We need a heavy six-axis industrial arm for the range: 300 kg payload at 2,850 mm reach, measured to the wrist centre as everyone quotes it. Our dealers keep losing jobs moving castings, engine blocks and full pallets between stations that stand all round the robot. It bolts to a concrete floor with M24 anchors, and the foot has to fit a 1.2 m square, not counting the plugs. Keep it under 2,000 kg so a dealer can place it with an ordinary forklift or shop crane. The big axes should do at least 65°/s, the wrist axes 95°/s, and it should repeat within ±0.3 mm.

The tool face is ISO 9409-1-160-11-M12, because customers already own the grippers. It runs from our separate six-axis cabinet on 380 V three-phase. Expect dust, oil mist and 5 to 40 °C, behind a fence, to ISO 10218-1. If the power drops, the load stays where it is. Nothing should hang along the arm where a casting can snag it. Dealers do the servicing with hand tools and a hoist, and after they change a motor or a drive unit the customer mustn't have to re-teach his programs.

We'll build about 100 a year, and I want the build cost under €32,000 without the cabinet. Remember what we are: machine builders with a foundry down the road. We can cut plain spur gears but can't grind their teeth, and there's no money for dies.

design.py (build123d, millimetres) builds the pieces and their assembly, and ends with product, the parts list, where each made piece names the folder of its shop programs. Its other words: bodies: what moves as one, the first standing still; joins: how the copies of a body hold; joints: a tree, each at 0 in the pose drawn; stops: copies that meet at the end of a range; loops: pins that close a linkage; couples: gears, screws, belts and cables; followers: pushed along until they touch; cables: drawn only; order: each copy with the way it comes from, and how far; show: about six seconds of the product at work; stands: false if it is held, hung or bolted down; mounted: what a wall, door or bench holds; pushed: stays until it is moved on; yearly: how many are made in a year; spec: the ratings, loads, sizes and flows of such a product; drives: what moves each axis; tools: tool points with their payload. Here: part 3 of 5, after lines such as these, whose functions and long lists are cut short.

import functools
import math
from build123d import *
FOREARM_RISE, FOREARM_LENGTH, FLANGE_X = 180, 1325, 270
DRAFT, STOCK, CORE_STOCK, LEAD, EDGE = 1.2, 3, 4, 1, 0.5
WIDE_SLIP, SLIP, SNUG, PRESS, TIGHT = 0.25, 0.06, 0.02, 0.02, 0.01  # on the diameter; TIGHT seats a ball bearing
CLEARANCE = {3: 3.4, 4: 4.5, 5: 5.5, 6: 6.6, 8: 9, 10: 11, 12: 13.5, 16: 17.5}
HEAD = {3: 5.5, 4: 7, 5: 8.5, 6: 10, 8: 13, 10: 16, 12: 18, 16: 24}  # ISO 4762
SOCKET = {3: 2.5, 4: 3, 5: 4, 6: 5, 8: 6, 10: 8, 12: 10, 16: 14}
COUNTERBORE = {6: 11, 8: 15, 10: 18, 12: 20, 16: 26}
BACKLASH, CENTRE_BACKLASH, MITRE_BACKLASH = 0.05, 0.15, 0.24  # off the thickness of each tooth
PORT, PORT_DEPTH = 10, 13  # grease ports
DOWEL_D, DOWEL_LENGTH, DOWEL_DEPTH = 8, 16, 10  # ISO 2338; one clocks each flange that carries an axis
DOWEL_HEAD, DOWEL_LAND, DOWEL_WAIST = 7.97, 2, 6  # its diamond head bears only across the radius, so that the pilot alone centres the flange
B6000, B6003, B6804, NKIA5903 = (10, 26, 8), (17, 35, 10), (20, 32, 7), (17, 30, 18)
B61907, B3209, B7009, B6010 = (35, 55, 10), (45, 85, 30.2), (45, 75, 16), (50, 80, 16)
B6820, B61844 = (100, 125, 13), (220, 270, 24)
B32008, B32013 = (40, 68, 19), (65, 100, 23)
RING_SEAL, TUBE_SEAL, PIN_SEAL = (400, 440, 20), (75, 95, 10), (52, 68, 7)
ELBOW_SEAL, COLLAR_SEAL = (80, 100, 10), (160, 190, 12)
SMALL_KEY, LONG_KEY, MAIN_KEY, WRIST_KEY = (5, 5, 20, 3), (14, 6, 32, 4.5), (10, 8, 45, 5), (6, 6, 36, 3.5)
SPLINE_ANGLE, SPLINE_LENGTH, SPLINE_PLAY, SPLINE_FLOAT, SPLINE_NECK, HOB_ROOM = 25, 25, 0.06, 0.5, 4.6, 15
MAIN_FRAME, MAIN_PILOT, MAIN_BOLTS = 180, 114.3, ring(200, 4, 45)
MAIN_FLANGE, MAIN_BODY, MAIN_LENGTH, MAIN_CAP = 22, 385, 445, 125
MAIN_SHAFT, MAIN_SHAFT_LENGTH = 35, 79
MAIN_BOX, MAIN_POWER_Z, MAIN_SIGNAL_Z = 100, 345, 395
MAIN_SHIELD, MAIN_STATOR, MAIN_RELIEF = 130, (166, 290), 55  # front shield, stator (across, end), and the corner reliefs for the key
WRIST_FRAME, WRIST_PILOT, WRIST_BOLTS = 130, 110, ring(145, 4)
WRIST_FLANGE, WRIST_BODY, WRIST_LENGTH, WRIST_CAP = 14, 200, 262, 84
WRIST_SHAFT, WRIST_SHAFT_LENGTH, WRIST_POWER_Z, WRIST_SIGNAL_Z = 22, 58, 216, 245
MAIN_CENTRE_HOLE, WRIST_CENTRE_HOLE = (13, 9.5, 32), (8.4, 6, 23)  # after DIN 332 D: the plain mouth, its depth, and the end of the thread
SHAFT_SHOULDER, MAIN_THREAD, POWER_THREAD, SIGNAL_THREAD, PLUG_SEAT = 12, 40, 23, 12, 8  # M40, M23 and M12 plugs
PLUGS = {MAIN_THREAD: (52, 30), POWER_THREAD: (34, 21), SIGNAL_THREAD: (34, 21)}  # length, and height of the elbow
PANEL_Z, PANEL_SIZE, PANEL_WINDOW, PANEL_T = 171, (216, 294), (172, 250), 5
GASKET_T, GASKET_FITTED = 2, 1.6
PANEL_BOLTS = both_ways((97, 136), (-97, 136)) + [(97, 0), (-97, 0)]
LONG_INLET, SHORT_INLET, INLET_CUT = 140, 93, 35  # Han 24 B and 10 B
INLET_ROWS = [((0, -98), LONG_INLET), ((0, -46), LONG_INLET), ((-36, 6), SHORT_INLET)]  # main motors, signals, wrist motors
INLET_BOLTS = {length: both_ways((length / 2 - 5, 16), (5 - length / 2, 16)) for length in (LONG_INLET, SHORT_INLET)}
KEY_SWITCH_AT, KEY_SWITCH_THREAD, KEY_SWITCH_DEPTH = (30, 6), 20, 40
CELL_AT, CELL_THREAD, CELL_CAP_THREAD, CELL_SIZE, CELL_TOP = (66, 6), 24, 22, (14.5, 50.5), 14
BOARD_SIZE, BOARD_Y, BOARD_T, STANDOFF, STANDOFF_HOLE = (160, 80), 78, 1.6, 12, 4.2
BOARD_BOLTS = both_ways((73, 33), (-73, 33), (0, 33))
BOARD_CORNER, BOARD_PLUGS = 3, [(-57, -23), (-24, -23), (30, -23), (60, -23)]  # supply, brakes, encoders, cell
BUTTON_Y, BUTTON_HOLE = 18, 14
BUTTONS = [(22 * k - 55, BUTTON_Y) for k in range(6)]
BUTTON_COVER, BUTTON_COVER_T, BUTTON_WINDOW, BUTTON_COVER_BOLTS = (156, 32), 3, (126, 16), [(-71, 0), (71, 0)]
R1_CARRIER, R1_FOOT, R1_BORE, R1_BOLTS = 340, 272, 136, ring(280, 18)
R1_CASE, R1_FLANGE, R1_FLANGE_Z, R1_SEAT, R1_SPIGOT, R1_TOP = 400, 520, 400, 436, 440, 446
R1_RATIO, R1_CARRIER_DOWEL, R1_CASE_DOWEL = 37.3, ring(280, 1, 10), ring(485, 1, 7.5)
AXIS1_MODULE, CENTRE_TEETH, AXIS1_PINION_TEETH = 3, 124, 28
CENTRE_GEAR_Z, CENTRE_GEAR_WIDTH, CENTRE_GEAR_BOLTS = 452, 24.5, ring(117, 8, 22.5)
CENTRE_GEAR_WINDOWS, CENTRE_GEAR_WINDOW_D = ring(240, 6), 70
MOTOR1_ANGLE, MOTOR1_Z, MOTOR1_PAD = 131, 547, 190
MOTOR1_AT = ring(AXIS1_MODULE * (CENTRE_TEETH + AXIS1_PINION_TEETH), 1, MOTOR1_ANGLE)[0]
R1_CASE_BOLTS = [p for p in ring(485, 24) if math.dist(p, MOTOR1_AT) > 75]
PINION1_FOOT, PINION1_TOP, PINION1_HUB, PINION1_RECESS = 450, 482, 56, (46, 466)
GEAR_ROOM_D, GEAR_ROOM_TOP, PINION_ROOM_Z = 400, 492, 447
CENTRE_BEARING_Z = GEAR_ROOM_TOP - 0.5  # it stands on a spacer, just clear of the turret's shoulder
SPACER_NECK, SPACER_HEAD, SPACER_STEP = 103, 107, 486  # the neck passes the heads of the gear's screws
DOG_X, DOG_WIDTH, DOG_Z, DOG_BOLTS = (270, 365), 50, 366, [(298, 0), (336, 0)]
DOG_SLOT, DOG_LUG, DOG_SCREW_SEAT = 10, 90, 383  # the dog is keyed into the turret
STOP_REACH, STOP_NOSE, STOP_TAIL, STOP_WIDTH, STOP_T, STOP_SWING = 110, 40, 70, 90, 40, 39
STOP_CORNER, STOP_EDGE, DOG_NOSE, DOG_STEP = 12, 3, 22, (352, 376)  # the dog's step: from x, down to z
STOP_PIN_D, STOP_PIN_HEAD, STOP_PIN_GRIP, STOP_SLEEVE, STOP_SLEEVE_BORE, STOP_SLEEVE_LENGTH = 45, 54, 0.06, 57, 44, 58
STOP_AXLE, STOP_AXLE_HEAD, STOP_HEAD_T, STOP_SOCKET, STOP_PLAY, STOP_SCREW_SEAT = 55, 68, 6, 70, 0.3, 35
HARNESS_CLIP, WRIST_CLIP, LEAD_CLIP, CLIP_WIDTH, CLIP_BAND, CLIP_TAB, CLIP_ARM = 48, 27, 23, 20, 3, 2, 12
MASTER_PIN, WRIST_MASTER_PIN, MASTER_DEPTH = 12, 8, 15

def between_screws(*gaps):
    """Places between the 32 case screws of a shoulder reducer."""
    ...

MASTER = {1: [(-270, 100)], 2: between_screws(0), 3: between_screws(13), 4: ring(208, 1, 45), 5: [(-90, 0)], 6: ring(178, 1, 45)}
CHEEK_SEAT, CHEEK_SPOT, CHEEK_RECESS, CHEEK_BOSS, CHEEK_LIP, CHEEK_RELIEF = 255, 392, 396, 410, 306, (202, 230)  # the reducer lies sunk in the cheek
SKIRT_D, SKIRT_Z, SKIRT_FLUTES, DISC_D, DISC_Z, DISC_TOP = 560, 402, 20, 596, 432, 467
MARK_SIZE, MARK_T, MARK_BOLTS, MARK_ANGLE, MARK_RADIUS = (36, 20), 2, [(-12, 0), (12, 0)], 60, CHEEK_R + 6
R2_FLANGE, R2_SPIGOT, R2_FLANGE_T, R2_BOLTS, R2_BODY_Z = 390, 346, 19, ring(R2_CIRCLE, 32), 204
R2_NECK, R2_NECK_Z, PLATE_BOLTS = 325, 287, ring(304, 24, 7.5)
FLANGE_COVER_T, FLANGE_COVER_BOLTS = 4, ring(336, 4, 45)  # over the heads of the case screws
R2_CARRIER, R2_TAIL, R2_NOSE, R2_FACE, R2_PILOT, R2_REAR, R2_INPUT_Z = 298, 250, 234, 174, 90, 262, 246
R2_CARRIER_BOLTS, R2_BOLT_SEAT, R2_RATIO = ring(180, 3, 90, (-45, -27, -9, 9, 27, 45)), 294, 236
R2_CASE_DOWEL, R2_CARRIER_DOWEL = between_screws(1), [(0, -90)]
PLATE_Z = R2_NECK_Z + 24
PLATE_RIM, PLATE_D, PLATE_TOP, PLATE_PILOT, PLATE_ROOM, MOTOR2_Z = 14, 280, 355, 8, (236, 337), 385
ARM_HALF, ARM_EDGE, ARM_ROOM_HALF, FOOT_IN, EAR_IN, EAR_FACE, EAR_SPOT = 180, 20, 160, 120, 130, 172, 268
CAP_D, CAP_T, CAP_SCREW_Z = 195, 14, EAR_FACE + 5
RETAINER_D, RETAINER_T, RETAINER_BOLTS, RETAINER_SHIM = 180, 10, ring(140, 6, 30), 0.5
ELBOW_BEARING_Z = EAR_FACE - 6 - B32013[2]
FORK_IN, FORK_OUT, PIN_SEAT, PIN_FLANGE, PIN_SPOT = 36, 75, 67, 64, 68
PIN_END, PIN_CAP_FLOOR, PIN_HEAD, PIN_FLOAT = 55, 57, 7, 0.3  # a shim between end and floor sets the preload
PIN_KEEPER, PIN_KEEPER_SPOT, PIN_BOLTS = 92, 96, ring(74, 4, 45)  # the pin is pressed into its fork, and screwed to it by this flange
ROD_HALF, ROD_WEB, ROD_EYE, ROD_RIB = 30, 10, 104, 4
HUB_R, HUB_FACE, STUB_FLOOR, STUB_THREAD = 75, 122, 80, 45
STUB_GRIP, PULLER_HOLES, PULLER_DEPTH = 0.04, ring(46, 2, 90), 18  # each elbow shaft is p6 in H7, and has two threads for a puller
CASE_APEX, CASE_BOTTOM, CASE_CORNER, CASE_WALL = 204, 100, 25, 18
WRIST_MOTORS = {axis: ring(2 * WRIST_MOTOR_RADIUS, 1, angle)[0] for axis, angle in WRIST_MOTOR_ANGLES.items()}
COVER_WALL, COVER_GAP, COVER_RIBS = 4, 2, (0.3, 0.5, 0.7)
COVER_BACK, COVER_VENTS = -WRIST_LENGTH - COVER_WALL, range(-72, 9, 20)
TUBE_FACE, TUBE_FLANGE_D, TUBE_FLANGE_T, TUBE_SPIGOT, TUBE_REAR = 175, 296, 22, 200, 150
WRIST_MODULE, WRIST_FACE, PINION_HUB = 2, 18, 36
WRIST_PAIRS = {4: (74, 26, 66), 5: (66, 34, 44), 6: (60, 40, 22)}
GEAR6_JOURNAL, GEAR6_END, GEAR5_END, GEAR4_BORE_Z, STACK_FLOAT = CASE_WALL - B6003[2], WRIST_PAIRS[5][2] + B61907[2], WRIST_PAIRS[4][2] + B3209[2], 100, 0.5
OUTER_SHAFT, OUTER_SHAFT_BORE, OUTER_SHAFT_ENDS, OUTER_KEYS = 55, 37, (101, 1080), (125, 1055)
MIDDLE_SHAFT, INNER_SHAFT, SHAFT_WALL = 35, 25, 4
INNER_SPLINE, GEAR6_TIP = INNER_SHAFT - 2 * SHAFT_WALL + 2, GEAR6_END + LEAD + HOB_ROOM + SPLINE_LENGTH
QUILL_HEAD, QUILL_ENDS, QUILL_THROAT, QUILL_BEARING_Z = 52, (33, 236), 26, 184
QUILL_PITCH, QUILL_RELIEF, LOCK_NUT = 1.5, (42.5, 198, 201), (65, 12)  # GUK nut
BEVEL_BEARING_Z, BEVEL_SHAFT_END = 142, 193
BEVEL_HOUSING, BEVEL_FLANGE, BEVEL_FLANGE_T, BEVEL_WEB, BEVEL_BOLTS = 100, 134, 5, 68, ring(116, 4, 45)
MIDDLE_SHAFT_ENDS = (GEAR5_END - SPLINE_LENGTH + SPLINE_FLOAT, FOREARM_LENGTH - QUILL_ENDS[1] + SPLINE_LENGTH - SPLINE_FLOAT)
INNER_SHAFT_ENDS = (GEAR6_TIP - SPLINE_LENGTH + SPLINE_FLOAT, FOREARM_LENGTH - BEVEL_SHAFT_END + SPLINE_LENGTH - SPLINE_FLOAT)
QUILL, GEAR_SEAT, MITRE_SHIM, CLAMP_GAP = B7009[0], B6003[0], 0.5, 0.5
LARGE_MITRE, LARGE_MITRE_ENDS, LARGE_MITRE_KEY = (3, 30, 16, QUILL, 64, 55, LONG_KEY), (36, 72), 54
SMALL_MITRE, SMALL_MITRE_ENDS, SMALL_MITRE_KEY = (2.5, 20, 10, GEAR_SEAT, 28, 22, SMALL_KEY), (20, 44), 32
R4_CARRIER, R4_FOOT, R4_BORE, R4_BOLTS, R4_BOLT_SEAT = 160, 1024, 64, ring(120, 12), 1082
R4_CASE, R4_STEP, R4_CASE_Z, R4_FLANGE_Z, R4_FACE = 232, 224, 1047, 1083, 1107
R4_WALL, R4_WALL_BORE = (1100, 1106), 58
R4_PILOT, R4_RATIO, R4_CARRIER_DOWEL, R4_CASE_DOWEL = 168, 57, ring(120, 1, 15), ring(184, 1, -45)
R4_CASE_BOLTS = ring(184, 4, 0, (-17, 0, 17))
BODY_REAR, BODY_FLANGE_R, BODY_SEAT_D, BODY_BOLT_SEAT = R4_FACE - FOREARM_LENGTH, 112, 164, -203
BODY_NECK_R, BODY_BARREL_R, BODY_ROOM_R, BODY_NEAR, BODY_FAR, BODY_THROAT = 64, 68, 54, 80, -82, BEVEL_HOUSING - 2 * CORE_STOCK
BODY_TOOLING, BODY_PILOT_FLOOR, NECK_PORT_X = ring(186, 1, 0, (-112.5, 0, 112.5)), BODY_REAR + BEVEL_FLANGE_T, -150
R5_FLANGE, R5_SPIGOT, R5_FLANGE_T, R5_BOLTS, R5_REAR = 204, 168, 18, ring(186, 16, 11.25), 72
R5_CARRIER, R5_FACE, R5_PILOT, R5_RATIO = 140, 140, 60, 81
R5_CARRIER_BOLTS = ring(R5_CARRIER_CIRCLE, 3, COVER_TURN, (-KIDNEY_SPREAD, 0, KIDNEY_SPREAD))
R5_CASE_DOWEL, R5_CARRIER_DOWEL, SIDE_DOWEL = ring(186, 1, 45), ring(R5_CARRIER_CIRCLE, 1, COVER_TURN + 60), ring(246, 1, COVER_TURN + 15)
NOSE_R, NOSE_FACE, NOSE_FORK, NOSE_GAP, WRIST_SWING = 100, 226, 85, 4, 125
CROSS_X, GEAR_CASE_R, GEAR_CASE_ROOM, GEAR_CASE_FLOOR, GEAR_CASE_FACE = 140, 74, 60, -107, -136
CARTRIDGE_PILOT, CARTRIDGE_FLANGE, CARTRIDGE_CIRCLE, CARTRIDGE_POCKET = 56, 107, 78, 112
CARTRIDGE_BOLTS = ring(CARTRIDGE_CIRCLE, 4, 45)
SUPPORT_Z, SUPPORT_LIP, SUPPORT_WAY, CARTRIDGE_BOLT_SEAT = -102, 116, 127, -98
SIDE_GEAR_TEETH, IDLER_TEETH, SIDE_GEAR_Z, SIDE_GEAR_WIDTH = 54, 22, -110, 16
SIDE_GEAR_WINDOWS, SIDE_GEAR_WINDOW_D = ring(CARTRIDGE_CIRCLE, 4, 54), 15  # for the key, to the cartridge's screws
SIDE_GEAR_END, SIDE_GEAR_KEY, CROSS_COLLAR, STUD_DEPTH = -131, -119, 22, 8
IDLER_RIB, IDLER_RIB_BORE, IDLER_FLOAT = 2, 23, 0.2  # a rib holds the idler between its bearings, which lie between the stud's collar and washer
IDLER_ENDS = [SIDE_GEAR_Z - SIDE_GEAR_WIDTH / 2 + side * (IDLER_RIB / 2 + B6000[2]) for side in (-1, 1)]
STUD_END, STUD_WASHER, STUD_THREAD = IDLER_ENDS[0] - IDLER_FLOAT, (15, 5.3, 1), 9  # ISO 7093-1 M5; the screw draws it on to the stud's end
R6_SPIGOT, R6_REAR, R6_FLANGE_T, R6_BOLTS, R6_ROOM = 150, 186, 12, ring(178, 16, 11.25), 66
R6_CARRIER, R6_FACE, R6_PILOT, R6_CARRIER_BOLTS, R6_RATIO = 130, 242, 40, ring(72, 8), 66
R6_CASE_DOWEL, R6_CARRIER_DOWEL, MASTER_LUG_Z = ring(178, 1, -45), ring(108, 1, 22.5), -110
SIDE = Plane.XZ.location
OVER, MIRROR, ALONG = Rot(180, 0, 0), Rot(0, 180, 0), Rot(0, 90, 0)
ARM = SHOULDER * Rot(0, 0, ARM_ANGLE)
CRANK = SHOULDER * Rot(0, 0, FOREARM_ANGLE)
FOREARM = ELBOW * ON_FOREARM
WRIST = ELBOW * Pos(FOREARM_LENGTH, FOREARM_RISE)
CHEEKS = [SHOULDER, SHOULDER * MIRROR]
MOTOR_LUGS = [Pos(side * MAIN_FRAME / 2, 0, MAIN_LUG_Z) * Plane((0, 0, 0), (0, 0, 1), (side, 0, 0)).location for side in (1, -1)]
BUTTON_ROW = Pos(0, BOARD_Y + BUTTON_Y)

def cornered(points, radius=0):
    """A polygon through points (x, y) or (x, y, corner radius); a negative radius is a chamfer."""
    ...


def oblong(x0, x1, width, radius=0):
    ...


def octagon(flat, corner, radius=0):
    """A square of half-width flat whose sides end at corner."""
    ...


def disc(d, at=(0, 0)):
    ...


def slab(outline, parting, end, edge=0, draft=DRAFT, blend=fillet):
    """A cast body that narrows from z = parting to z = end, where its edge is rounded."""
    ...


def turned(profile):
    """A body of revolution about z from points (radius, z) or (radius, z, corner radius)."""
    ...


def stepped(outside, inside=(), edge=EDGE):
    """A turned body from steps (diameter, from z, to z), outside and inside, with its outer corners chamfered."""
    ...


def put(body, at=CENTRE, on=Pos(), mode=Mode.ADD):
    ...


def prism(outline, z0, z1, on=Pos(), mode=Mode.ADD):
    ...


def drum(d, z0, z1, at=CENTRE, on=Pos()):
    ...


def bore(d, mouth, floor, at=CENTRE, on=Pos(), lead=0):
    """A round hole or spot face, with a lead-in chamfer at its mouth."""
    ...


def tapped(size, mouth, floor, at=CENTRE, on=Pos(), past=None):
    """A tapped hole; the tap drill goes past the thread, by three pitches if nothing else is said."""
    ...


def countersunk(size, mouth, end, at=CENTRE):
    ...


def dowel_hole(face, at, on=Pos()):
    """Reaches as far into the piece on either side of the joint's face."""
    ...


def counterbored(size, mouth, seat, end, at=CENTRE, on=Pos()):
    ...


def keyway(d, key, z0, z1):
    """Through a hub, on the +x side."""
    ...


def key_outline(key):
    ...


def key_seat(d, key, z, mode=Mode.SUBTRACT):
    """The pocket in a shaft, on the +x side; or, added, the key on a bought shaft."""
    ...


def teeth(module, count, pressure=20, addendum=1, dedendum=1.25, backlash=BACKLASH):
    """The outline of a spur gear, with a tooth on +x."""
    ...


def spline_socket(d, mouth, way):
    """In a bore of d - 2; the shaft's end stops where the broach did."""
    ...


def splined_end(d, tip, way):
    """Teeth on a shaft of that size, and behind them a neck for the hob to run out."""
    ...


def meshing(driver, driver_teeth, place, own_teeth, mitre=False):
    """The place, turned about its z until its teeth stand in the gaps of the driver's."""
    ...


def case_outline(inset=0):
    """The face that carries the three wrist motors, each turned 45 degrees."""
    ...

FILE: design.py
def make_bearing_retainer():
    seat, flange, top = ELBOW_BEARING_Z + B32013[2], EAR_FACE + RETAINER_SHIM, EAR_FACE + RETAINER_T
    with BuildPart() as retainer:
        add(stepped([(B32013[1] - SLIP, seat, flange), (RETAINER_D - SLIP, flange, top)], [(88, seat, top)], LEAD))
        put(turned([(0, EAR_FACE), (CLEARANCE[8] / 2, EAR_FACE), (CLEARANCE[8] / 2, top - 4.5), (9, top), (0, top)]), RETAINER_BOLTS, mode=Mode.SUBTRACT)
    return retainer.part


def cap_screw_frame(k):
    return Rot(0, 0, 90 + 100 * (k - 1)) * Pos(0, 0, CAP_SCREW_Z) * ALONG


def make_elbow_cap():
    floor, top = EAR_FACE + RETAINER_T, EAR_FACE + CAP_T
    with BuildPart() as cap:
        add(stepped([(CAP_D, EAR_FACE + 0.5, top)], [(RETAINER_D + SLIP, EAR_FACE + 0.5, floor), (0, floor, top)], LEAD))
        for k in range(3):
            bore(4, CAP_D / 2, RETAINER_D / 2 - 1, on=cap_screw_frame(k))
    return cap.part


def make_elbow_shaft():
    collar, top = ELBOW_BEARING_Z, ELBOW_BEARING_Z + B32013[2]
    with BuildPart() as shaft:
        add(stepped([(B32013[0] + STUB_GRIP, STUB_FLOOR + 2, HUB_FACE), (ELBOW_SEAL[0], HUB_FACE, collar), (B32013[0], collar, top)],
                    [(CLEARANCE[16], STUB_FLOOR + 2, top - 16), (COUNTERBORE[16], top - 16, top)], LEAD))
        tapped(10, top, top - PULLER_DEPTH, PULLER_HOLES)
    return shaft.part


def make_rod_pin():
    shoulder = ROD_RIB + B32008[2]
    with BuildPart() as pin:
        add(stepped([(PIN_KEEPER, -PIN_SEAT - PIN_HEAD, -PIN_SEAT), (PIN_SEAL[0] + PRESS, -PIN_SEAT, -shoulder), (B32008[0], -shoulder, PIN_END)], edge=LEAD))
        tapped(12, PIN_END, PIN_END - 26)
        bore(CLEARANCE[8], -PIN_SEAT, -PIN_SEAT - PIN_HEAD, PIN_BOLTS)
    return pin.part


def make_pin_cap():
    shoulder, flange, top = ROD_RIB + B32008[2], PIN_SEAT + PIN_FLOAT, PIN_SEAT + PIN_HEAD
    with BuildPart() as cap:
        add(stepped([(PIN_SEAL[0] + PRESS, shoulder, flange), (PIN_FLANGE, flange, top)],
                    [(B32008[0] + SNUG, shoulder, PIN_CAP_FLOOR), (CLEARANCE[12], PIN_CAP_FLOOR, top - 8), (24, top - 8, top)]))
    return cap.part


@functools.cache
def cover_ribs(inset=0):
    """With inset, the grooves behind them that keep the wall even."""
    lean = math.tan(math.radians(DRAFT))
    with BuildPart() as ribs:
        for share in COVER_RIBS:
            for side in (1, -1):
                flank = Pos(side * CASE_APEX * share, CASE_APEX * (1 - share)) * Rot(0, 0, -45 * side)
                loft([oblong(-half, half, 4).moved(flank * Pos(0, lean * z - inset, z)) for half, z in ((10 - inset, STOCK - COVER_GAP), (5.5 - inset, COVER_BACK + 12 + inset))])
    return ribs.part


def cover_skin():
    with BuildPart() as skin:
        add(slab(case_outline(), STOCK - COVER_GAP, COVER_BACK, 8))
        add(cover_ribs())
    return skin.part


@functools.cache
def cover_room():
    """The inside, with the notch for the cables and the vents."""
    with BuildPart() as room:
        add(slab(case_outline(COVER_WALL), STOCK - COVER_GAP, -WRIST_LENGTH, 4))
        add(cover_ribs(COVER_WALL))
        prism(cornered([(-38, -1), (38, -1), (34, 105, 10), (-34, 105, 10)]), 0, -20, Pos(0, 15 - CASE_BOTTOM) * Rot(-90, 0, 0))
        for y in COVER_VENTS:
            prism(oblong(-42, 42, 8, 3).moved(Pos(0, y)), COVER_BACK, -WRIST_LENGTH)
    return room.part


def make_motor_cover():
    with BuildPart() as cover:
        add(cover_skin())
        add(cover_room(), mode=Mode.SUBTRACT)
        bore(3 * CASE_APEX, STOCK - COVER_GAP, -COVER_GAP)
        bore(CLEARANCE[6], COVER_BACK, -WRIST_LENGTH, WRIST_MOTORS.values())
    return cover.part


def make_zero_mark():
    with BuildPart() as mark:
        prism(oblong(-MARK_SIZE[0] / 2, MARK_SIZE[0] / 2, MARK_SIZE[1], 2), 0, MARK_T)
        bore(CLEARANCE[4], MARK_T, 0, MARK_BOLTS)
        prism(oblong(-0.1, 0.1, MARK_SIZE[1]), MARK_T - 0.3, MARK_T, mode=Mode.SUBTRACT)
    return mark.part


# Axis 1 stop

def dog_outline():
    return cornered([(x, side * DOG_WIDTH / 2, r) for x, r, sides in ((DOG_X[0], 6, (1, -1)), (DOG_X[1], DOG_NOSE, (-1, 1))) for side in sides])

def stop_lever_outline():
    """A square tail, whose flanks meet the pocket, and a nose that narrows round the pin."""
    return cornered([(-STOP_TAIL, STOP_WIDTH / 2, STOP_CORNER), (-STOP_TAIL, -STOP_WIDTH / 2, STOP_CORNER), (STOP_AXLE / 2, -STOP_WIDTH / 2, STOP_REACH),
                     (STOP_REACH + STOP_NOSE, 2 - STOP_NOSE, STOP_NOSE - 2), (STOP_REACH + STOP_NOSE, STOP_NOSE - 2, STOP_NOSE - 2), (STOP_AXLE / 2, STOP_WIDTH / 2, STOP_REACH)])


def make_stop_dog():
    top = SKIRT_Z + DOG_SLOT
    with BuildPart() as dog:
        prism(dog_outline(), DOG_Z, top)
        chamfer(dog.faces().sort_by(Axis.Z)[0].edges(), STOP_EDGE)
        prism(oblong(DOG_STEP[0], DOG_X[1], DOG_WIDTH), DOG_Z, DOG_STEP[1], mode=Mode.SUBTRACT)
        counterbored(16, DOG_Z, DOG_SCREW_SEAT, top, DOG_BOLTS)
    return dog.part


def make_stop_lever():
    with BuildPart() as lever:
        prism(stop_lever_outline(), 0, STOP_T)
        chamfer(lever.faces().filter_by(Plane.XY).edges(), STOP_EDGE)
        bore(STOP_AXLE, STOP_T, 0, lead=LEAD)
        bore(STOP_PIN_HEAD + 1, 0, STOP_HEAD_T, [(STOP_REACH, 0)])
        bore(STOP_PIN_D, STOP_HEAD_T, STOP_T, [(STOP_REACH, 0)], lead=LEAD)
    return lever.part


def make_stop_pin():
    """Of mild steel, so that it bends and doesn't break. It is pressed in from below, and its head keeps it from being drawn out."""
    with BuildPart() as pin:
        add(stepped([(STOP_PIN_HEAD, 1, STOP_HEAD_T), (STOP_PIN_D + STOP_PIN_GRIP, STOP_HEAD_T, STOP_T + STOP_SLEEVE_LENGTH)], edge=LEAD))
    return pin.part


def make_stop_axle():
    head, top = STOP_T + STOP_PLAY, STOP_T + STOP_HEAD_T
    with BuildPart() as axle:
        add(stepped([(STOP_AXLE - SLIP, -STOP_SOCKET, head), (STOP_AXLE_HEAD, head, top)], [(CLEARANCE[10], -STOP_SOCKET, STOP_SCREW_SEAT), (COUNTERBORE[10], STOP_SCREW_SEAT, top)]))
    return axle.part


# Connector plate and board

def make_connector_plate():
    with BuildPart() as plate:
        prism(oblong(-PANEL_SIZE[0] / 2, PANEL_SIZE[0] / 2, PANEL_SIZE[1], 10), 0, PANEL_T)
        for at, length in INLET_ROWS:
            prism(oblong(14 - length / 2, length / 2 - 14, INLET_CUT, 3), 0, PANEL_T, Pos(*at), Mode.SUBTRACT)
            bore(4, PANEL_T, 0, INLET_BOLTS[length], Pos(*at))
        bore(KEY_SWITCH_THREAD, PANEL_T, 0, [KEY_SWITCH_AT])
        bore(CELL_THREAD, PANEL_T, 0, [CELL_AT])
        bore(CLEARANCE[6], PANEL_T, 0, PANEL_BOLTS)
        bore(BUTTON_HOLE, PANEL_T, 0, BUTTONS, Pos(0, BOARD_Y))
        bore(STANDOFF_HOLE, PANEL_T, 0, BOARD_BOLTS, Pos(0, BOARD_Y))
        bore(4, PANEL_T, 0, BUTTON_COVER_BOLTS, BUTTON_ROW)
    return plate.part


def make_button_cover():
    """Keeps hands and water from the brake-release buttons."""
    with BuildPart() as cover:
        prism(oblong(-BUTTON_COVER[0] / 2, BUTTON_COVER[0] / 2, BUTTON_COVER[1], 6), 0, BUTTON_COVER_T)
        bore(CLEARANCE[4], BUTTON_COVER_T, 0, BUTTON_COVER_BOLTS)
    return cover.part


def make_button_gasket():
    with BuildPart() as gasket:
        prism(oblong(-BUTTON_COVER[0] / 2, BUTTON_COVER[0] / 2, BUTTON_COVER[1], 6) - oblong(-BUTTON_WINDOW[0] / 2, BUTTON_WINDOW[0] / 2, BUTTON_WINDOW[1], 6), 0, GASKET_T)
        bore(CLEARANCE[4], GASKET_T, 0, BUTTON_COVER_BOLTS)
    return gasket.part


def make_plate_gasket():
    with BuildPart() as gasket:
        prism(oblong(-PANEL_SIZE[0] / 2, PANEL_SIZE[0] / 2, PANEL_SIZE[1], 10) - oblong(-PANEL_WINDOW[0] / 2, PANEL_WINDOW[0] / 2, PANEL_WINDOW[1], 12), 0, GASKET_T)
        bore(CLEARANCE[6], GASKET_T, 0, PANEL_BOLTS)
    return gasket.part


def make_brake_board():
    with BuildPart() as board:
        prism(oblong(-BOARD_SIZE[0] / 2, BOARD_SIZE[0] / 2, BOARD_SIZE[1], BOARD_CORNER), 0, BOARD_T)
        bore(3.2, BOARD_T, 0, BOARD_BOLTS)
    return board.part


# Gears and shafts
# The spur gears run on their flanks as hobbed and case-hardened, with backlash to suit, for the shop has no tooth grinder

def make_centre_gear():
    top = CENTRE_GEAR_Z + CENTRE_GEAR_WIDTH
    with BuildPart() as gear:
        prism(teeth(AXIS1_MODULE, CENTRE_TEETH, backlash=CENTRE_BACKLASH), CENTRE_GEAR_Z, top)
        bore(B6820[0] + SLIP, CENTRE_GEAR_Z, top, lead=LEAD)
        bore(CENTRE_GEAR_WINDOW_D, top, CENTRE_GEAR_Z, CENTRE_GEAR_WINDOWS)
        bore(CLEARANCE[8], top, CENTRE_GEAR_Z, CENTRE_GEAR_BOLTS)
    return gear.part


def make_centre_spacer():
    foot = CENTRE_GEAR_Z + CENTRE_GEAR_WIDTH
    with BuildPart() as spacer:
        add(stepped([(SPACER_NECK, foot, SPACER_STEP), (SPACER_HEAD, SPACER_STEP, CENTRE_BEARING_Z)], [(B6820[0] + WIDE_SLIP, foot, CENTRE_BEARING_Z)], 0.3))
    return spacer.part


def spur_gear(module, count, z0, z1, outside, inside):
    """Teeth from z0 to z1 on a turned blank."""
    with BuildPart() as gear:
        add(stepped(outside, inside))
        prism(disc(module * (count + 4)) - teeth(module, count), z0, z1, mode=Mode.SUBTRACT)
    return gear.part


def keyed_gear(module, count, z0, z1, outside, inside, key):
    """Its narrowest bore takes the key."""
    with BuildPart() as gear:
        add(spur_gear(module, count, z0, z1, outside, inside))
        keyway(round(min(step[0] for step in inside)), key, outside[0][1], outside[-1][2])
    return gear.part


def make_axis_1_pinion():
    end = MOTOR1_Z - SHAFT_SHOULDER
    return keyed_gear(AXIS1_MODULE, AXIS1_PINION_TEETH, PINION1_FOOT, PINION1_TOP,
                      [(AXIS1_MODULE * (AXIS1_PINION_TEETH + 2), PINION1_FOOT, PINION1_TOP), (PINION1_HUB, PINION1_TOP, end)],
                      [(PINION1_RECESS[0], PINION1_FOOT, PINION1_RECESS[1]), (MAIN_SHAFT + SLIP / 2, PINION1_RECESS[1], end)], MAIN_KEY)


def pinion_end(axis):
    return max(WRIST_PAIRS[axis][2] + WRIST_FACE, WRIST_SHAFT_LENGTH + 2)


def wrist_pinion(axis):
    _, count, z0 = WRIST_PAIRS[axis]
    z1, end = z0 + WRIST_FACE, pinion_end(axis)
    outside = [(PINION_HUB, SHAFT_SHOULDER, z0), (WRIST_MODULE * (count + 2), z0, z1)] + [(PINION_HUB, z1, end)] * (end > z1)
    return keyed_gear(WRIST_MODULE, count, z0, z1, outside, [(WRIST_SHAFT + SLIP / 2, SHAFT_SHOULDER, end)], WRIST_KEY)


def make_axis_4_pinion():
    return wrist_pinion(4)


def make_axis_5_pinion():
    return wrist_pinion(5)


def make_axis_6_pinion():
    return wrist_pinion(6)


def make_axis_4_gear():
    """Pressed on to the outer shaft; it houses the bearing of the axis 5 gear."""
    count, _, z0 = WRIST_PAIRS[4]
    z1, hub = z0 + WRIST_FACE, GEAR4_BORE_Z + 4
    return keyed_gear(WRIST_MODULE, count, z0, z1, [(WRIST_MODULE * (count + 2), z0, z1), (100, z1, hub), (68, hub, TUBE_REAR - 4), (59, TUBE_REAR - 4, TUBE_REAR)],
                      [(B3209[1], z0, GEAR5_END), (72, GEAR5_END, GEAR4_BORE_Z), (B6010[0] - PRESS, GEAR4_BORE_Z, TUBE_REAR)], LONG_KEY)


def make_axis_5_gear():
    """It houses the front bearing of the axis 6 gear."""
    count, _, z0 = WRIST_PAIRS[5]
    z1, journal = z0 + WRIST_FACE, WRIST_PAIRS[4][2]
    with BuildPart() as gear:
        add(spur_gear(WRIST_MODULE, count, z0, z1, [(WRIST_MODULE * (count + 2), z0, z1), (56, z1, journal), (B3209[0] + TIGHT, journal, GEAR5_END)],
                      [(B61907[1] - TIGHT, z0, GEAR6_END), (48, GEAR6_END, GEAR6_END + 2), (MIDDLE_SHAFT - 2, GEAR6_END + 2, GEAR5_END)]))
        spline_socket(MIDDLE_SHAFT, GEAR5_END, -1)
    return gear.part


def gear_6_steps():
    count, _, z0 = WRIST_PAIRS[6]
    z1, journal = z0 + WRIST_FACE, WRIST_PAIRS[5][2]
    return [(B6003[0] + TIGHT, GEAR6_JOURNAL, CASE_WALL), (22, CASE_WALL, z0), (WRIST_MODULE * (count + 2), z0, z1), (42, z1, journal),
            (B61907[0] + TIGHT, journal, GEAR6_END), (INNER_SPLINE, GEAR6_END, GEAR6_TIP)]


def make_axis_6_gear():
    count, _, z0 = WRIST_PAIRS[6]
    with BuildPart() as gear:
        add(spur_gear(WRIST_MODULE, count, z0, z0 + WRIST_FACE, gear_6_steps(), []))
        splined_end(INNER_SPLINE, GEAR6_TIP, -1)
    return gear.part


def make_side_gear():
    z0, hub = SIDE_GEAR_Z - SIDE_GEAR_WIDTH, GEAR_CASE_FLOOR
    with BuildPart() as gear:
        add(keyed_gear(WRIST_MODULE, SIDE_GEAR_TEETH, z0, SIDE_GEAR_Z, [(30, SIDE_GEAR_END, z0), (WRIST_MODULE * (SIDE_GEAR_TEETH + 2), z0, SIDE_GEAR_Z), (24, SIDE_GEAR_Z, hub)],
                       [(GEAR_SEAT + SNUG, SIDE_GEAR_END, hub)], SMALL_KEY))
        bore(SIDE_GEAR_WINDOW_D, SIDE_GEAR_Z, z0, SIDE_GEAR_WINDOWS)
    return gear.part


def make_idler_gear():
    (z0, z1), seat, deep = IDLER_ENDS, B6000[1] - TIGHT, B6000[2]  # N7
    with BuildPart() as gear:
        add(stepped([(WRIST_MODULE * (IDLER_TEETH + 2), z0, z1)], [(seat, z0, z0 + deep), (IDLER_RIB_BORE, z0 + deep, z1 - deep), (seat, z1 - deep, z1)]))
        prism(disc(WRIST_MODULE * (IDLER_TEETH + 4)) - teeth(WRIST_MODULE, IDLER_TEETH), z0, z1, mode=Mode.SUBTRACT)
    return gear.part


def make_idler_stud():
    collar, end = IDLER_ENDS[1], GEAR_CASE_FLOOR + STUD_DEPTH - 1
    with BuildPart() as stud:
        add(stepped([(B6000[0], STUD_END, collar), (14, collar, GEAR_CASE_FLOOR), (B6000[0] - SNUG, GEAR_CASE_FLOOR, end)]))
        bore(CLEARANCE[5], STUD_END, end)
    return stud.part


def make_outer_shaft():
    start, end = OUTER_SHAFT_ENDS
    rear, front = TUBE_REAR + B6010[2], R4_FOOT - B6010[2]
    with BuildPart() as shaft:
        add(stepped([(B6010[0], start, rear), (OUTER_SHAFT, rear, front), (B6010[0], front, end)], [(OUTER_SHAFT_BORE, start, end)]))
        for z in OUTER_KEYS:
            key_seat(B6010[0], LONG_KEY, z)
    return shaft.part


def make_middle_shaft():
    start, end = MIDDLE_SHAFT_ENDS
    with BuildPart() as shaft:
        add(stepped([(MIDDLE_SHAFT, start, end)], [(MIDDLE_SHAFT - 2 * SHAFT_WALL, start, end)]))
        splined_end(MIDDLE_SHAFT, start, 1)
        splined_end(MIDDLE_SHAFT, end, -1)
    return shaft.part


def make_inner_shaft():
    start, end = INNER_SHAFT_ENDS
    with BuildPart() as shaft:
        prism(disc(INNER_SHAFT) - disc(INNER_SHAFT - 2 * SHAFT_WALL), start, end)
        spline_socket(INNER_SPLINE, start, 1)
        spline_socket(INNER_SPLINE, end, -1)
    return shaft.part


def quill_blank():
    (start, end), front, rear = QUILL_ENDS, SMALL_MITRE_ENDS[1] + NKIA5903[2], BEVEL_BEARING_Z + B6804[2]
    with BuildPart() as blank:
        add(stepped([(QUILL_HEAD, start, LARGE_MITRE_ENDS[0]), (QUILL, LARGE_MITRE_ENDS[0], end)],
                    [(NKIA5903[1], start, front), (QUILL_THROAT, front, BEVEL_BEARING_Z), (B6804[1], BEVEL_BEARING_Z, end)], LEAD))
        bore(MIDDLE_SHAFT - 2, end, rear + EDGE, lead=LEAD)
        bore(B6804[1], rear + EDGE, BEVEL_BEARING_Z, lead=EDGE)
    return blank.part


def make_bevel_quill():
    """Carries the first large mitre gear; the nut on its tail clamps the gear and preloads both bearings."""
    with BuildPart() as quill:
        add(quill_blank())
        prism(disc(QUILL + 2) - disc(QUILL_RELIEF[0]), *QUILL_RELIEF[1:], mode=Mode.SUBTRACT)
        key_seat(QUILL, LONG_KEY, LARGE_MITRE_KEY)
        spline_socket(MIDDLE_SHAFT, QUILL_ENDS[1], -1)
    return quill.part


def bevel_shaft_steps():
    front, rear = SMALL_MITRE_ENDS[1] + NKIA5903[2], BEVEL_BEARING_Z + B6804[2]
    collar = BEVEL_SHAFT_END - SPLINE_LENGTH - HOB_ROOM - LEAD
    return [(GEAR_SEAT, SMALL_MITRE_ENDS[0] + CLAMP_GAP, front), (B6804[0], front, rear), (24, rear, collar), (INNER_SPLINE, collar, BEVEL_SHAFT_END)]


def make_bevel_shaft():
    """Carries the first small mitre gear on two bearings 90 apart."""
    tip = SMALL_MITRE_ENDS[0] + CLAMP_GAP
    with BuildPart() as shaft:
        add(stepped(bevel_shaft_steps()))
        splined_end(INNER_SPLINE, BEVEL_SHAFT_END, -1)
        key_seat(GEAR_SEAT, SMALL_KEY, SMALL_MITRE_KEY)
        tapped(5, tip, tip + 14)
    return shaft.part


def make_bevel_housing():
    front, flange, end = LARGE_MITRE_ENDS[1], -BODY_PILOT_FLOOR, -BODY_REAR
    with BuildPart() as housing:
        add(stepped([(BEVEL_HOUSING - SLIP, front, flange), (BEVEL_FLANGE, flange, end)],
                    [(B7009[1], front, front + B7009[2]), (BEVEL_WEB, front + B7009[2], QUILL_BEARING_Z), (B7009[1], QUILL_BEARING_Z, end)], LEAD))
        countersunk(6, end, flange, BEVEL_BOLTS)
        bore(PORT, BEVEL_HOUSING, -BEVEL_HOUSING, [(0, -NECK_PORT_X)], SIDE)  # lets the grease through
    return housing.part


def make_cross_shaft():
    far, near = GEAR_CASE_FLOOR + B6003[2], -SMALL_MITRE_ENDS[1] - B6003[2]
    start, end = SIDE_GEAR_END + CLAMP_GAP, -SMALL_MITRE_ENDS[0] - CLAMP_GAP
    with BuildPart() as shaft:
        add(stepped([(GEAR_SEAT, start, far), (CROSS_COLLAR, far, near), (GEAR_SEAT, near, end)]))
        for z in (-SMALL_MITRE_KEY, SIDE_GEAR_KEY):
            key_seat(GEAR_SEAT, SMALL_KEY, z)
        tapped(5, start, start + 14)
        tapped(5, end, end - 14)
    return shaft.part


def make_bearing_cartridge():
    """Carries a cross shaft; on the wrist body it is also the trunnion of axis 5."""
    far, near = GEAR_CASE_FLOOR, -SMALL_MITRE_ENDS[1]
    with BuildPart() as cartridge:
        add(stepped([(CARTRIDGE_FLANGE, far, SUPPORT_Z), (B6820[0], SUPPORT_Z, BODY_FAR), (CARTRIDGE_PILOT - SLIP, BODY_FAR, near)],
                    [(B6003[1], far, far + B6003[2]), (29, far + B6003[2], near - B6003[2]), (B6003[1], near - B6003[2], near)]))
        counterbored(8, far, CARTRIDGE_BOLT_SEAT, BODY_FAR, CARTRIDGE_BOLTS)
    return cartridge.part


# Bought parts, to their catalogue sizes

def square(across, corner):
    return oblong(-across / 2, across / 2, across, corner)


def main_socket(z):
    return Pos(0, -MAIN_BOX, z) * Rot(90, 0, 0)


def wrist_socket(z):
    return Pos(WRIST_CAP / 2 + 2, 0, z) * ALONG


def relieved(across):
    """A motor's square section, with a relief down each corner."""
    half, relief = across / 2, MAIN_RELIEF
    quarter = [(half, -relief, 4), (half, relief, 4), (relief, relief, 9)]
    return cornered([(x * c - y * s, x * s + y * c, r) for c, s in ((1, 0), (0, 1), (-1, 0), (0, -1)) for x, y, r in quarter])


def make_main_motor():
    with BuildPart() as motor:
        prism(square(MAIN_FRAME, 14), 0, MAIN_FLANGE)
        prism(relieved(MAIN_FRAME), MAIN_FLANGE, MAIN_SHIELD)
        prism(relieved(MAIN_STATOR[0]), MAIN_SHIELD, MAIN_STATOR[1])
        prism(relieved(MAIN_FRAME), MAIN_STATOR[1], MAIN_BODY)
        add(slab(relieved(MAIN_CAP + 15), MAIN_BODY, MAIN_LENGTH, 3, 0, chamfer))
        drum(MAIN_PILOT - SLIP, -3, 0)
        prism(oblong(-45, 45, 40, 5).moved(Pos(0, 20 - MAIN_BOX)), MAIN_POWER_Z - 32, MAIN_SIGNAL_Z + 18)
        for lug in MOTOR_LUGS:
            drum(24, -10, 0, on=lug)
            bore(6, 0, -13, on=lug)
        drum(MAIN_THREAD, 0, PLUG_SEAT, on=main_socket(MAIN_POWER_Z))
        drum(SIGNAL_THREAD, 0, PLUG_SEAT, on=main_socket(MAIN_SIGNAL_Z))
        bore(CLEARANCE[12], 0, MAIN_FLANGE, MAIN_BOLTS)
        for d, z0, z1 in ((45.2, -3, 400), (112, 44, 286), (140, 310, 370), (80, 392, 430)):
            bore(d, z0, z1)
    return motor.part


def centre_hole(size, hole, end):
    bore(hole[0], end, end + hole[1])
    bore(size, end, end + hole[2])


def make_main_rotor():
    with BuildPart() as rotor:
        add(stepped([(MAIN_SHAFT, -MAIN_SHAFT_LENGTH, -SHAFT_SHOULDER), (45, -SHAFT_SHOULDER, 45), (110, 45, 285), (45, 285, 388), (20, 388, 425)]))
        key_seat(MAIN_SHAFT, MAIN_KEY, -40, Mode.ADD)
        centre_hole(12, MAIN_CENTRE_HOLE, -MAIN_SHAFT_LENGTH)
    return rotor.part


def make_wrist_motor():
    with BuildPart() as motor:
        prism(square(WRIST_FRAME, 22).rotate(Axis.Z, 45), 0, WRIST_FLANGE)
        prism(octagon(WRIST_FRAME / 2 - 1, 26, 4), WRIST_FLANGE, WRIST_BODY)
        drum(WRIST_CAP, WRIST_BODY, WRIST_LENGTH)
        drum(WRIST_PILOT - SLIP, -5, 0)
        prism(oblong(30, WRIST_CAP / 2 + 2, 28), WRIST_BODY, WRIST_LENGTH - 4)
        drum(POWER_THREAD, 0, PLUG_SEAT, on=wrist_socket(WRIST_POWER_Z))
        drum(SIGNAL_THREAD, 0, PLUG_SEAT, on=wrist_socket(WRIST_SIGNAL_Z))
        bore(CLEARANCE[8], 0, WRIST_FLANGE, WRIST_BOLTS)
        bore(5, WRIST_LENGTH, WRIST_LENGTH - 11)
        for d, z0, z1 in ((30.2, -5, 215), (76, 28, 146), (100, 158, 194), (56, 210, 244)):
            bore(d, z0, z1)
    return motor.part


def make_wrist_rotor():
    with BuildPart() as rotor:
        add(stepped([(WRIST_SHAFT, -WRIST_SHAFT_LENGTH, -SHAFT_SHOULDER), (30, -SHAFT_SHOULDER, 29), (74, 29, 145), (30, 145, 206), (14, 206, 240)]))
        key_seat(WRIST_SHAFT, WRIST_KEY, -34, Mode.ADD)
        centre_hole(8, WRIST_CENTRE_HOLE, -WRIST_SHAFT_LENGTH)
    return rotor.part


def make_ring(d, inside, z0, z1):
    """A brake, an encoder, a washer, a shim, a sleeve or a stand-off."""
    with BuildPart() as part:
        prism(disc(d) - disc(inside), z0, z1)
    return part.part


def make_plug(thread, angled):
    length, elbow = PLUGS[thread]
    with BuildPart() as plug:
        add(stepped([(thread + 6, 1, length)], [(thread, 1, PLUG_SEAT), (0, PLUG_SEAT, length)]))
        if angled:
            drum(thread + 2, 0, length, on=Pos(0, 0, elbow) * ALONG)
    return plug.part


def make_hub_washer(size):
    d, thickness, screw = size
    with BuildPart() as washer:
        drum(d, 0, thickness)
        countersunk(screw, thickness, 0)
    return washer.part


def make_dowel():
    with BuildPart() as dowel:
        add(stepped([(DOWEL_D + PRESS, 0, DOWEL_LENGTH / 2), (DOWEL_HEAD, DOWEL_LENGTH / 2, DOWEL_LENGTH)], edge=0.8))
        diamond = cornered([(-DOWEL_WAIST / 2, 0), *[(side * DOWEL_LAND / 2, -DOWEL_D / 2) for side in (-1, 1)], (DOWEL_WAIST / 2, 0), *[(side * DOWEL_LAND / 2, DOWEL_D / 2) for side in (1, -1)]])
        prism(disc(2 * DOWEL_D) - diamond, DOWEL_LENGTH / 2, DOWEL_LENGTH, mode=Mode.SUBTRACT)
    return dowel.part


def clip_centre(d):
    return 0, d / 2 + CLIP_ARM, d / 2 + CLIP_BAND


def make_clip(d):
    loop = Pos(*clip_centre(d)) * ALONG
    with BuildPart() as clip:
        prism(oblong(-CLIP_ARM + CLIP_BAND, clip_centre(d)[1], CLIP_WIDTH - 4).rotate(Axis.Z, 90), 0, CLIP_TAB)
        drum(d + 2 * CLIP_BAND - 0.2, -CLIP_WIDTH / 2, CLIP_WIDTH / 2, on=loop)
        bore(d, -CLIP_WIDTH / 2, CLIP_WIDTH / 2, on=loop)
        bore(CLEARANCE[6], CLIP_TAB, 0)
    return clip.part


def make_key_switch():
    with BuildPart() as switch:
        add(stepped([(KEY_SWITCH_THREAD - 2, -KEY_SWITCH_DEPTH, -12), (KEY_SWITCH_THREAD, -12, 0), (KEY_SWITCH_THREAD + 5, 0, 5)]))
        prism(oblong(-4, 4, 2), -8, 5, mode=Mode.SUBTRACT)
    return switch.part


def make_cell_holder():
    floor = CELL_TOP - CELL_SIZE[1]
    with BuildPart() as holder:
        add(stepped([(CELL_THREAD - 3, floor - 4, -12), (CELL_THREAD, -12, 0), (CELL_THREAD + 6, 0, 4), (CELL_CAP_THREAD, 4, 11)], [(0, floor - 4, floor), (CELL_SIZE[0] + 0.5, floor, 11)]))
    return holder.part


def make_cell_cap():
    with BuildPart() as cap:
        add(stepped([(CELL_THREAD + 4, 4, CELL_TOP + 3)], [(CELL_CAP_THREAD, 4, CELL_TOP), (0, CELL_TOP, CELL_TOP + 3)]))
    return cap.part


def make_cell():
    with BuildPart() as cell:
        add(stepped([(CELL_SIZE[0], 0, CELL_SIZE[1] - 1.2), (5, CELL_SIZE[1] - 1.2, CELL_SIZE[1])], edge=0.3))
    return cell.part


def make_axis_1_case():
    with BuildPart() as case:
        add(stepped([(R1_CASE, 300, R1_FLANGE_Z), (R1_FLANGE, R1_FLANGE_Z, R1_SEAT), (R1_SPIGOT - SLIP, R1_SEAT, R1_TOP)], [(R1_CARRIER + 0.2, 300, R1_TOP)], LEAD))
        counterbored(12, R1_FLANGE_Z, R1_FLANGE_Z + 16, R1_SEAT, R1_CASE_BOLTS)
        dowel_hole(R1_SEAT, R1_CASE_DOWEL)
    return case.part


def make_axis_1_carrier():
    with BuildPart() as carrier:
        add(stepped([(R1_CARRIER - SLIP, R1_FOOT, R1_TOP - 6)], [(R1_BORE - 16, R1_FOOT, 309), (R1_BORE, 309, R1_TOP - 6)], LEAD))
        bore(16, R1_FOOT, R1_FOOT + 36, R1_BOLTS)
        dowel_hole(R1_FOOT, R1_CARRIER_DOWEL)
    return carrier.part


def make_axis_1_input():
    top = GEAR_ROOM_TOP + B6820[2]
    with BuildPart() as shaft:
        add(stepped([(R1_BORE - 0.2, 310, CENTRE_GEAR_Z), (B6820[0], CENTRE_GEAR_Z, top)], [(82, 310, top)]))
        bore(8, CENTRE_GEAR_Z, CENTRE_GEAR_Z - 20, CENTRE_GEAR_BOLTS)
    return shaft.part


def make_shoulder_case():
    flange, top = CHEEK_SEAT + R2_FLANGE_T, PLATE_Z + PLATE_PILOT - 2
    with BuildPart() as case:
        add(stepped([(R2_SPIGOT - SLIP, R2_BODY_Z, CHEEK_SEAT), (R2_FLANGE, CHEEK_SEAT, flange), (R2_SPIGOT, flange, R2_NECK_Z), (R2_NECK, R2_NECK_Z, PLATE_Z), (R2_REAR - SLIP, PLATE_Z, top)],
                    [(R2_CARRIER + 0.2, R2_BODY_Z, flange + 1), (R2_TAIL + 0.2, flange + 1, top)], LEAD))
        bore(CLEARANCE[12], CHEEK_SEAT, flange, R2_BOLTS)
        bore(MASTER_PIN + 1, CHEEK_SEAT, flange, between_screws(7, 13))
        bore(12, PLATE_Z, PLATE_Z - 24, PLATE_BOLTS)
        bore(4, R2_NECK_Z, R2_NECK_Z - 8, FLANGE_COVER_BOLTS)
        dowel_hole(CHEEK_SEAT, R2_CASE_DOWEL)
    return case.part


def make_shoulder_carrier():
    with BuildPart() as carrier:
        add(stepped([(R2_NOSE - SLIP, R2_FACE, R2_BODY_Z - 4), (R2_CARRIER, R2_BODY_Z - 4, CHEEK_SEAT + R2_FLANGE_T), (R2_TAIL, CHEEK_SEAT + R2_FLANGE_T, PLATE_Z)],
                    [(R2_PILOT, R2_FACE, R2_FACE + 8), (30, R2_FACE + 8, R2_INPUT_Z - 1), (58, R2_INPUT_Z - 1, PLATE_Z)], LEAD))
        counterbored(16, PLATE_Z, R2_BOLT_SEAT, R2_FACE, R2_CARRIER_BOLTS)
        dowel_hole(R2_FACE, R2_CARRIER_DOWEL)
    return carrier.part


def make_shoulder_input():
    top, floor = MOTOR2_Z - SHAFT_SHOULDER, MOTOR2_Z - MAIN_SHAFT_LENGTH - 1
    with BuildPart() as shaft:
        add(stepped([(57.8, R2_INPUT_Z, top)], [(CLEARANCE[12], R2_INPUT_Z, floor), (MAIN_SHAFT + SLIP / 2, floor, top)]))
        keyway(MAIN_SHAFT, MAIN_KEY, floor, top)
    return shaft.part


def make_axis_4_carrier():
    top = R4_WALL[0] - 1
    with BuildPart() as carrier:
        add(stepped([(R4_CARRIER - SLIP, R4_FOOT, top)], [(R4_BORE, R4_FOOT, top)], LEAD))
        counterbored(12, top, R4_BOLT_SEAT, R4_FOOT, R4_BOLTS)
        dowel_hole(R4_FOOT, R4_CARRIER_DOWEL)
    return carrier.part

def make_axis_4_case():
    top = R4_FACE + BEVEL_FLANGE_T - 1
    with BuildPart() as case:
        add(stepped([(R4_STEP, R4_CASE_Z, R4_FLANGE_Z), (R4_CASE, R4_FLANGE_Z, R4_FACE), (R4_PILOT - SLIP, R4_FACE, top)],
                    [(R4_CARRIER + 0.2, R4_CASE_Z, R4_WALL[0]), (R4_WALL_BORE, *R4_WALL), (R4_CARRIER + 0.2, R4_WALL[1], top)], LEAD))
        bore(COUNTERBORE[12], *R4_WALL, R4_BOLTS)
        bore(10, R4_FACE, R4_FACE - 24, R4_CASE_BOLTS)
        dowel_hole(R4_FACE, R4_CASE_DOWEL)
        bore(WRIST_MASTER_PIN + 1, R4_FACE, R4_CASE_Z, MASTER[4])
    return case.part


def make_axis_4_input():
    shoulder, top = R4_WALL[0] - 0.1, R4_WALL[1]
    with BuildPart() as shaft:
        add(stepped([(59, R4_FOOT, R4_FOOT + 3), (R4_BORE - 0.2, R4_FOOT + 3, shoulder), (R4_WALL_BORE - 0.2, shoulder, top)], [(B6010[0] + SNUG, R4_FOOT, top)]))
        keyway(B6010[0], LONG_KEY, R4_FOOT, top)
    return shaft.part


def make_axis_5_case():
    top = BODY_NEAR + R5_FLANGE_T
    with BuildPart() as case:
        add(stepped([(R5_SPIGOT - SLIP, R5_REAR, BODY_NEAR), (R5_FLANGE, BODY_NEAR, top), (R5_SPIGOT, top, R5_FACE - 12)], [(R5_CARRIER + 0.2, R5_REAR, R5_FACE - 12)], LEAD))
        bore(CLEARANCE[8], BODY_NEAR, top, R5_BOLTS)
        dowel_hole(BODY_NEAR, R5_CASE_DOWEL)
    return case.part


def make_axis_5_carrier():
    with BuildPart() as carrier:
        add(stepped([(R5_CARRIER, R5_REAR + 2, R5_FACE)], [(LARGE_MITRE[5] + 0.2, R5_REAR + 2, 126), (0, 126, R5_FACE - 8), (R5_PILOT, R5_FACE - 8, R5_FACE)], LEAD))
        bore(12, R5_FACE, R5_FACE - 24, R5_CARRIER_BOLTS)
        dowel_hole(R5_FACE, R5_CARRIER_DOWEL)
    return carrier.part


def make_axis_5_input():
    front, back = LARGE_MITRE_ENDS
    with BuildPart() as shaft:
        add(stepped([(QUILL, front + CLAMP_GAP, back), (LARGE_MITRE[5], back, 125)]))
        key_seat(QUILL, LONG_KEY, LARGE_MITRE_KEY)
        bore(6, front, front + 14)
    return shaft.part


def make_axis_6_case():
    top = NOSE_FACE + R6_FLANGE_T
    with BuildPart() as case:
        add(stepped([(R6_SPIGOT - SLIP, R6_REAR, NOSE_FACE), (2 * NOSE_R, NOSE_FACE, top)], [(25.2, R6_REAR, R6_REAR + 9), (R6_CARRIER + 0.2, R6_REAR + 9, top)], LEAD))
        bore(CLEARANCE[8], NOSE_FACE, top, R6_BOLTS)
        dowel_hole(NOSE_FACE, R6_CASE_DOWEL)
        bore(WRIST_MASTER_PIN + 1, top, NOSE_FACE, MASTER[6])
    return case.part


def make_axis_6_carrier():
    with BuildPart() as carrier:
        add(stepped([(R6_CARRIER, R6_REAR + 10, R6_FACE)], [(25.2, R6_REAR + 10, 231), (0, 231, R6_FACE - 6), (R6_PILOT, R6_FACE - 6, R6_FACE)], LEAD))
        bore(10, R6_FACE, R6_FACE - 22, R6_CARRIER_BOLTS)
        dowel_hole(R6_FACE, R6_CARRIER_DOWEL)
    return carrier.part


def make_axis_6_input():
    front, back = (CROSS_X + z for z in SMALL_MITRE_ENDS)
    with BuildPart() as shaft:
        add(stepped([(GEAR_SEAT, front + CLAMP_GAP, back), (25, back, 230)]))
        key_seat(GEAR_SEAT, SMALL_KEY, CROSS_X + SMALL_MITRE_KEY)
        bore(5, front, front + 14)
    return shaft.part


def make_mitre_gear(size, ends):
    """A stock mitre gear with its apex at the origin; the shop has no bevel generator."""
    module, count, face, shaft, hub, step, key = size
    front, back = ends[0], ends[1] - MITRE_SHIM
    pitch, half = module * count / 2, math.sqrt(0.5)
    toe = 1 - face * half / pitch

    def heel(height):  # radius and z on the back cone, so far above the pitch cone
        return pitch + height * half, pitch - height * half

    def flank(height, tooth, side):  # on the plane z = 1, after Tredgold
        cone = pitch / half
        roll = [math.acos(min(cone * math.cos(math.radians(20)) / r, 1)) for r in (cone, cone + height)]
        wide = (math.pi * module / 2 - MITRE_BACKLASH) / (2 * cone) + math.tan(roll[0]) - roll[0] - math.tan(roll[1]) + roll[1]
        angle, (r, z) = 2 * math.pi * tooth / count + side * wide / half, heel(height)
        return Vector(r / z * math.cos(angle), r / z * math.sin(angle), 1)

    heights = [module * share for share in (-1.25, -0.6, 0, 0.5, 1)]
    outline = [flank(h, k, side) for k in range(count) for side in (-1, 1) for h in heights[::-side]]
    (tip_r, tip_z), (root_r, root_z) = heel(1.1 * module), heel(-2 * module)
    with BuildPart() as gear:
        loft([Face(Wire.make_polygon([p * z for p in outline])) for z in (toe * tip_z - 1, root_z + 1)], ruled=True)
        add(turned([(0, front), (toe * heel(-1.25 * module)[0] - 0.3, front), (toe * tip_r, toe * tip_z), (tip_r, tip_z), (root_r, root_z), (0, root_z)]), mode=Mode.INTERSECT)
        add(stepped([(hub, root_z - 1, back - 2), (step, back - 2, back)]))
        bore(shaft + SNUG, back, front, lead=EDGE)
        bore(shaft + SNUG, front, back, lead=EDGE)
        keyway(shaft, key, front - 1, back)
    return gear.part


def bearing_split(size):
    return size[0] + (0.32 if size in (B6000, B6003) else 0.45) * (size[1] - size[0])


def rolling_row(size, play):
    """The balls or rollers, as one band on the inner ring"""
    inner, outer = bearing_split(size) / 2 - 0.5, bearing_split(size) / 2 + (size[1] - size[0]) / 10 + play
    return turned([(r, size[2] / 2 + side * (size[2] / 4 + play)) for r, side in ((inner, -1), (outer, -1), (outer, 1), (inner, 1))])


def make_inner_ring(size, row):
    with BuildPart() as part:
        add(stepped([(bearing_split(size), 0, size[2])], [(size[0], 0, size[2])], 0.3))
        if row:
            add(rolling_row(size, 0))
    return part.part


def make_outer_ring(size, row):
    with BuildPart() as part:
        add(stepped([(size[1], 0, size[2])], [(bearing_split(size) + 0.2, 0, size[2])], 0.3))
        if row:
            add(rolling_row(size, 0.03), mode=Mode.SUBTRACT)
    return part.part


def make_seal(size):
    shaft, seat, width = size[0] / 2, size[1] / 2, size[2]
    skin = (seat - shaft) / 4
    with BuildPart() as seal:
        add(turned([(shaft, 0.7 * width), (shaft + skin / 2, 0), (seat - 0.4, 0), (seat, 0.4), (seat, width - 0.4), (seat - 0.4, width), (seat - skin, width), (seat - skin, skin),
                    (shaft + 1.4 * skin, skin), (shaft + skin, 0.9 * width), (shaft, 0.8 * width)]))
    return seal.part


def make_key(key):
    with BuildPart() as part:
        prism(key_outline(key), 0, key[1])
    return part.part


def make_buffer(d, height, stud, length):
    with BuildPart() as buffer:
        add(stepped([(d, 0, height)], edge=2))
        drum(stud, -length, 0)
    return buffer.part


def make_inlet(length):
    half = length / 2
    with BuildPart() as inlet:
        prism(oblong(-half, half, 44, 5), 0, 5)
        prism(oblong(11 - half, half - 11, 42, 6), 5, 28)
        prism(oblong(18 - half, half - 18, INLET_CUT - 1, 3), -22, 0)
        prism(oblong(15 - half, half - 15, INLET_CUT, 4), 14, 28, mode=Mode.SUBTRACT)
        bore(CLEARANCE[4], 0, 5, INLET_BOLTS[length])
    return inlet.part


def make_screw(standard, size, length):
    """Its head bears on z = 0, or is flush with it."""
    with BuildPart() as screw:
        shank = [(0, -length), (size / 2 - 0.4, -length), (size / 2, 0.4 - length)]
        if standard == "ISO4762":
            add(turned(shank + [(size / 2, 0), (HEAD[size] / 2, 0), (HEAD[size] / 2, 0.9 * size), (HEAD[size] / 2 - 0.1 * size, size), (0, size)]))
        elif standard == "ISO7380":
            add(turned(shank + [(size / 2, 0), (0.95 * size, 0), (0.95 * size, 0.22 * size, 0.14 * size), (0.38 * size, 0.55 * size), (0, 0.55 * size)]))
        elif standard == "ISO10642":
            add(turned(shank + [(size / 2, -0.62 * size), (1.12 * size, 0), (0, 0)]))
        else:
            add(turned(shank + [(size / 2, 0), (0, 0)]))
        top, across = {"ISO4762": (size, SOCKET[size]), "ISO7380": (0.55 * size, 0.6 * size)}.get(standard, (0, size / 2))
        with BuildSketch(Plane.XY.offset(top)):
            RegularPolygon(across / 2, 6, major_radius=False)
        extrude(amount=-0.5 * size, mode=Mode.SUBTRACT)
    return screw.part


# Where the turning parts stand, each gear with its teeth in the gaps of the one before

ROTOR1 = meshing(Pos(), CENTRE_TEETH, Pos(*MOTOR1_AT), AXIS1_PINION_TEETH)
MAIN_MOTORS = [Pos(*MOTOR1_AT, MOTOR1_Z) * Rot(0, 0, 90), CHEEKS[1] * Pos(0, 0, MOTOR2_Z), CHEEKS[0] * Pos(0, 0, MOTOR2_Z)]
MAIN_ROTORS = [ROTOR1 * Pos(0, 0, MOTOR1_Z), *MAIN_MOTORS[1:]]
CARRIERS = [ARM * MIRROR, CRANK]
PINIONS = {axis: meshing(FOREARM, WRIST_PAIRS[axis][0], FOREARM * Pos(*at), WRIST_PAIRS[axis][1]) for axis, at in WRIST_MOTORS.items()}
SMALL_MOTORS = [FOREARM * Pos(*at) * Rot(0, 0, -90) * OVER for at in WRIST_MOTORS.values()]
APEX = FOREARM * Pos(0, 0, FOREARM_LENGTH) * OVER
INPUT5 = meshing(APEX, LARGE_MITRE[1], WRIST, LARGE_MITRE[1], True)
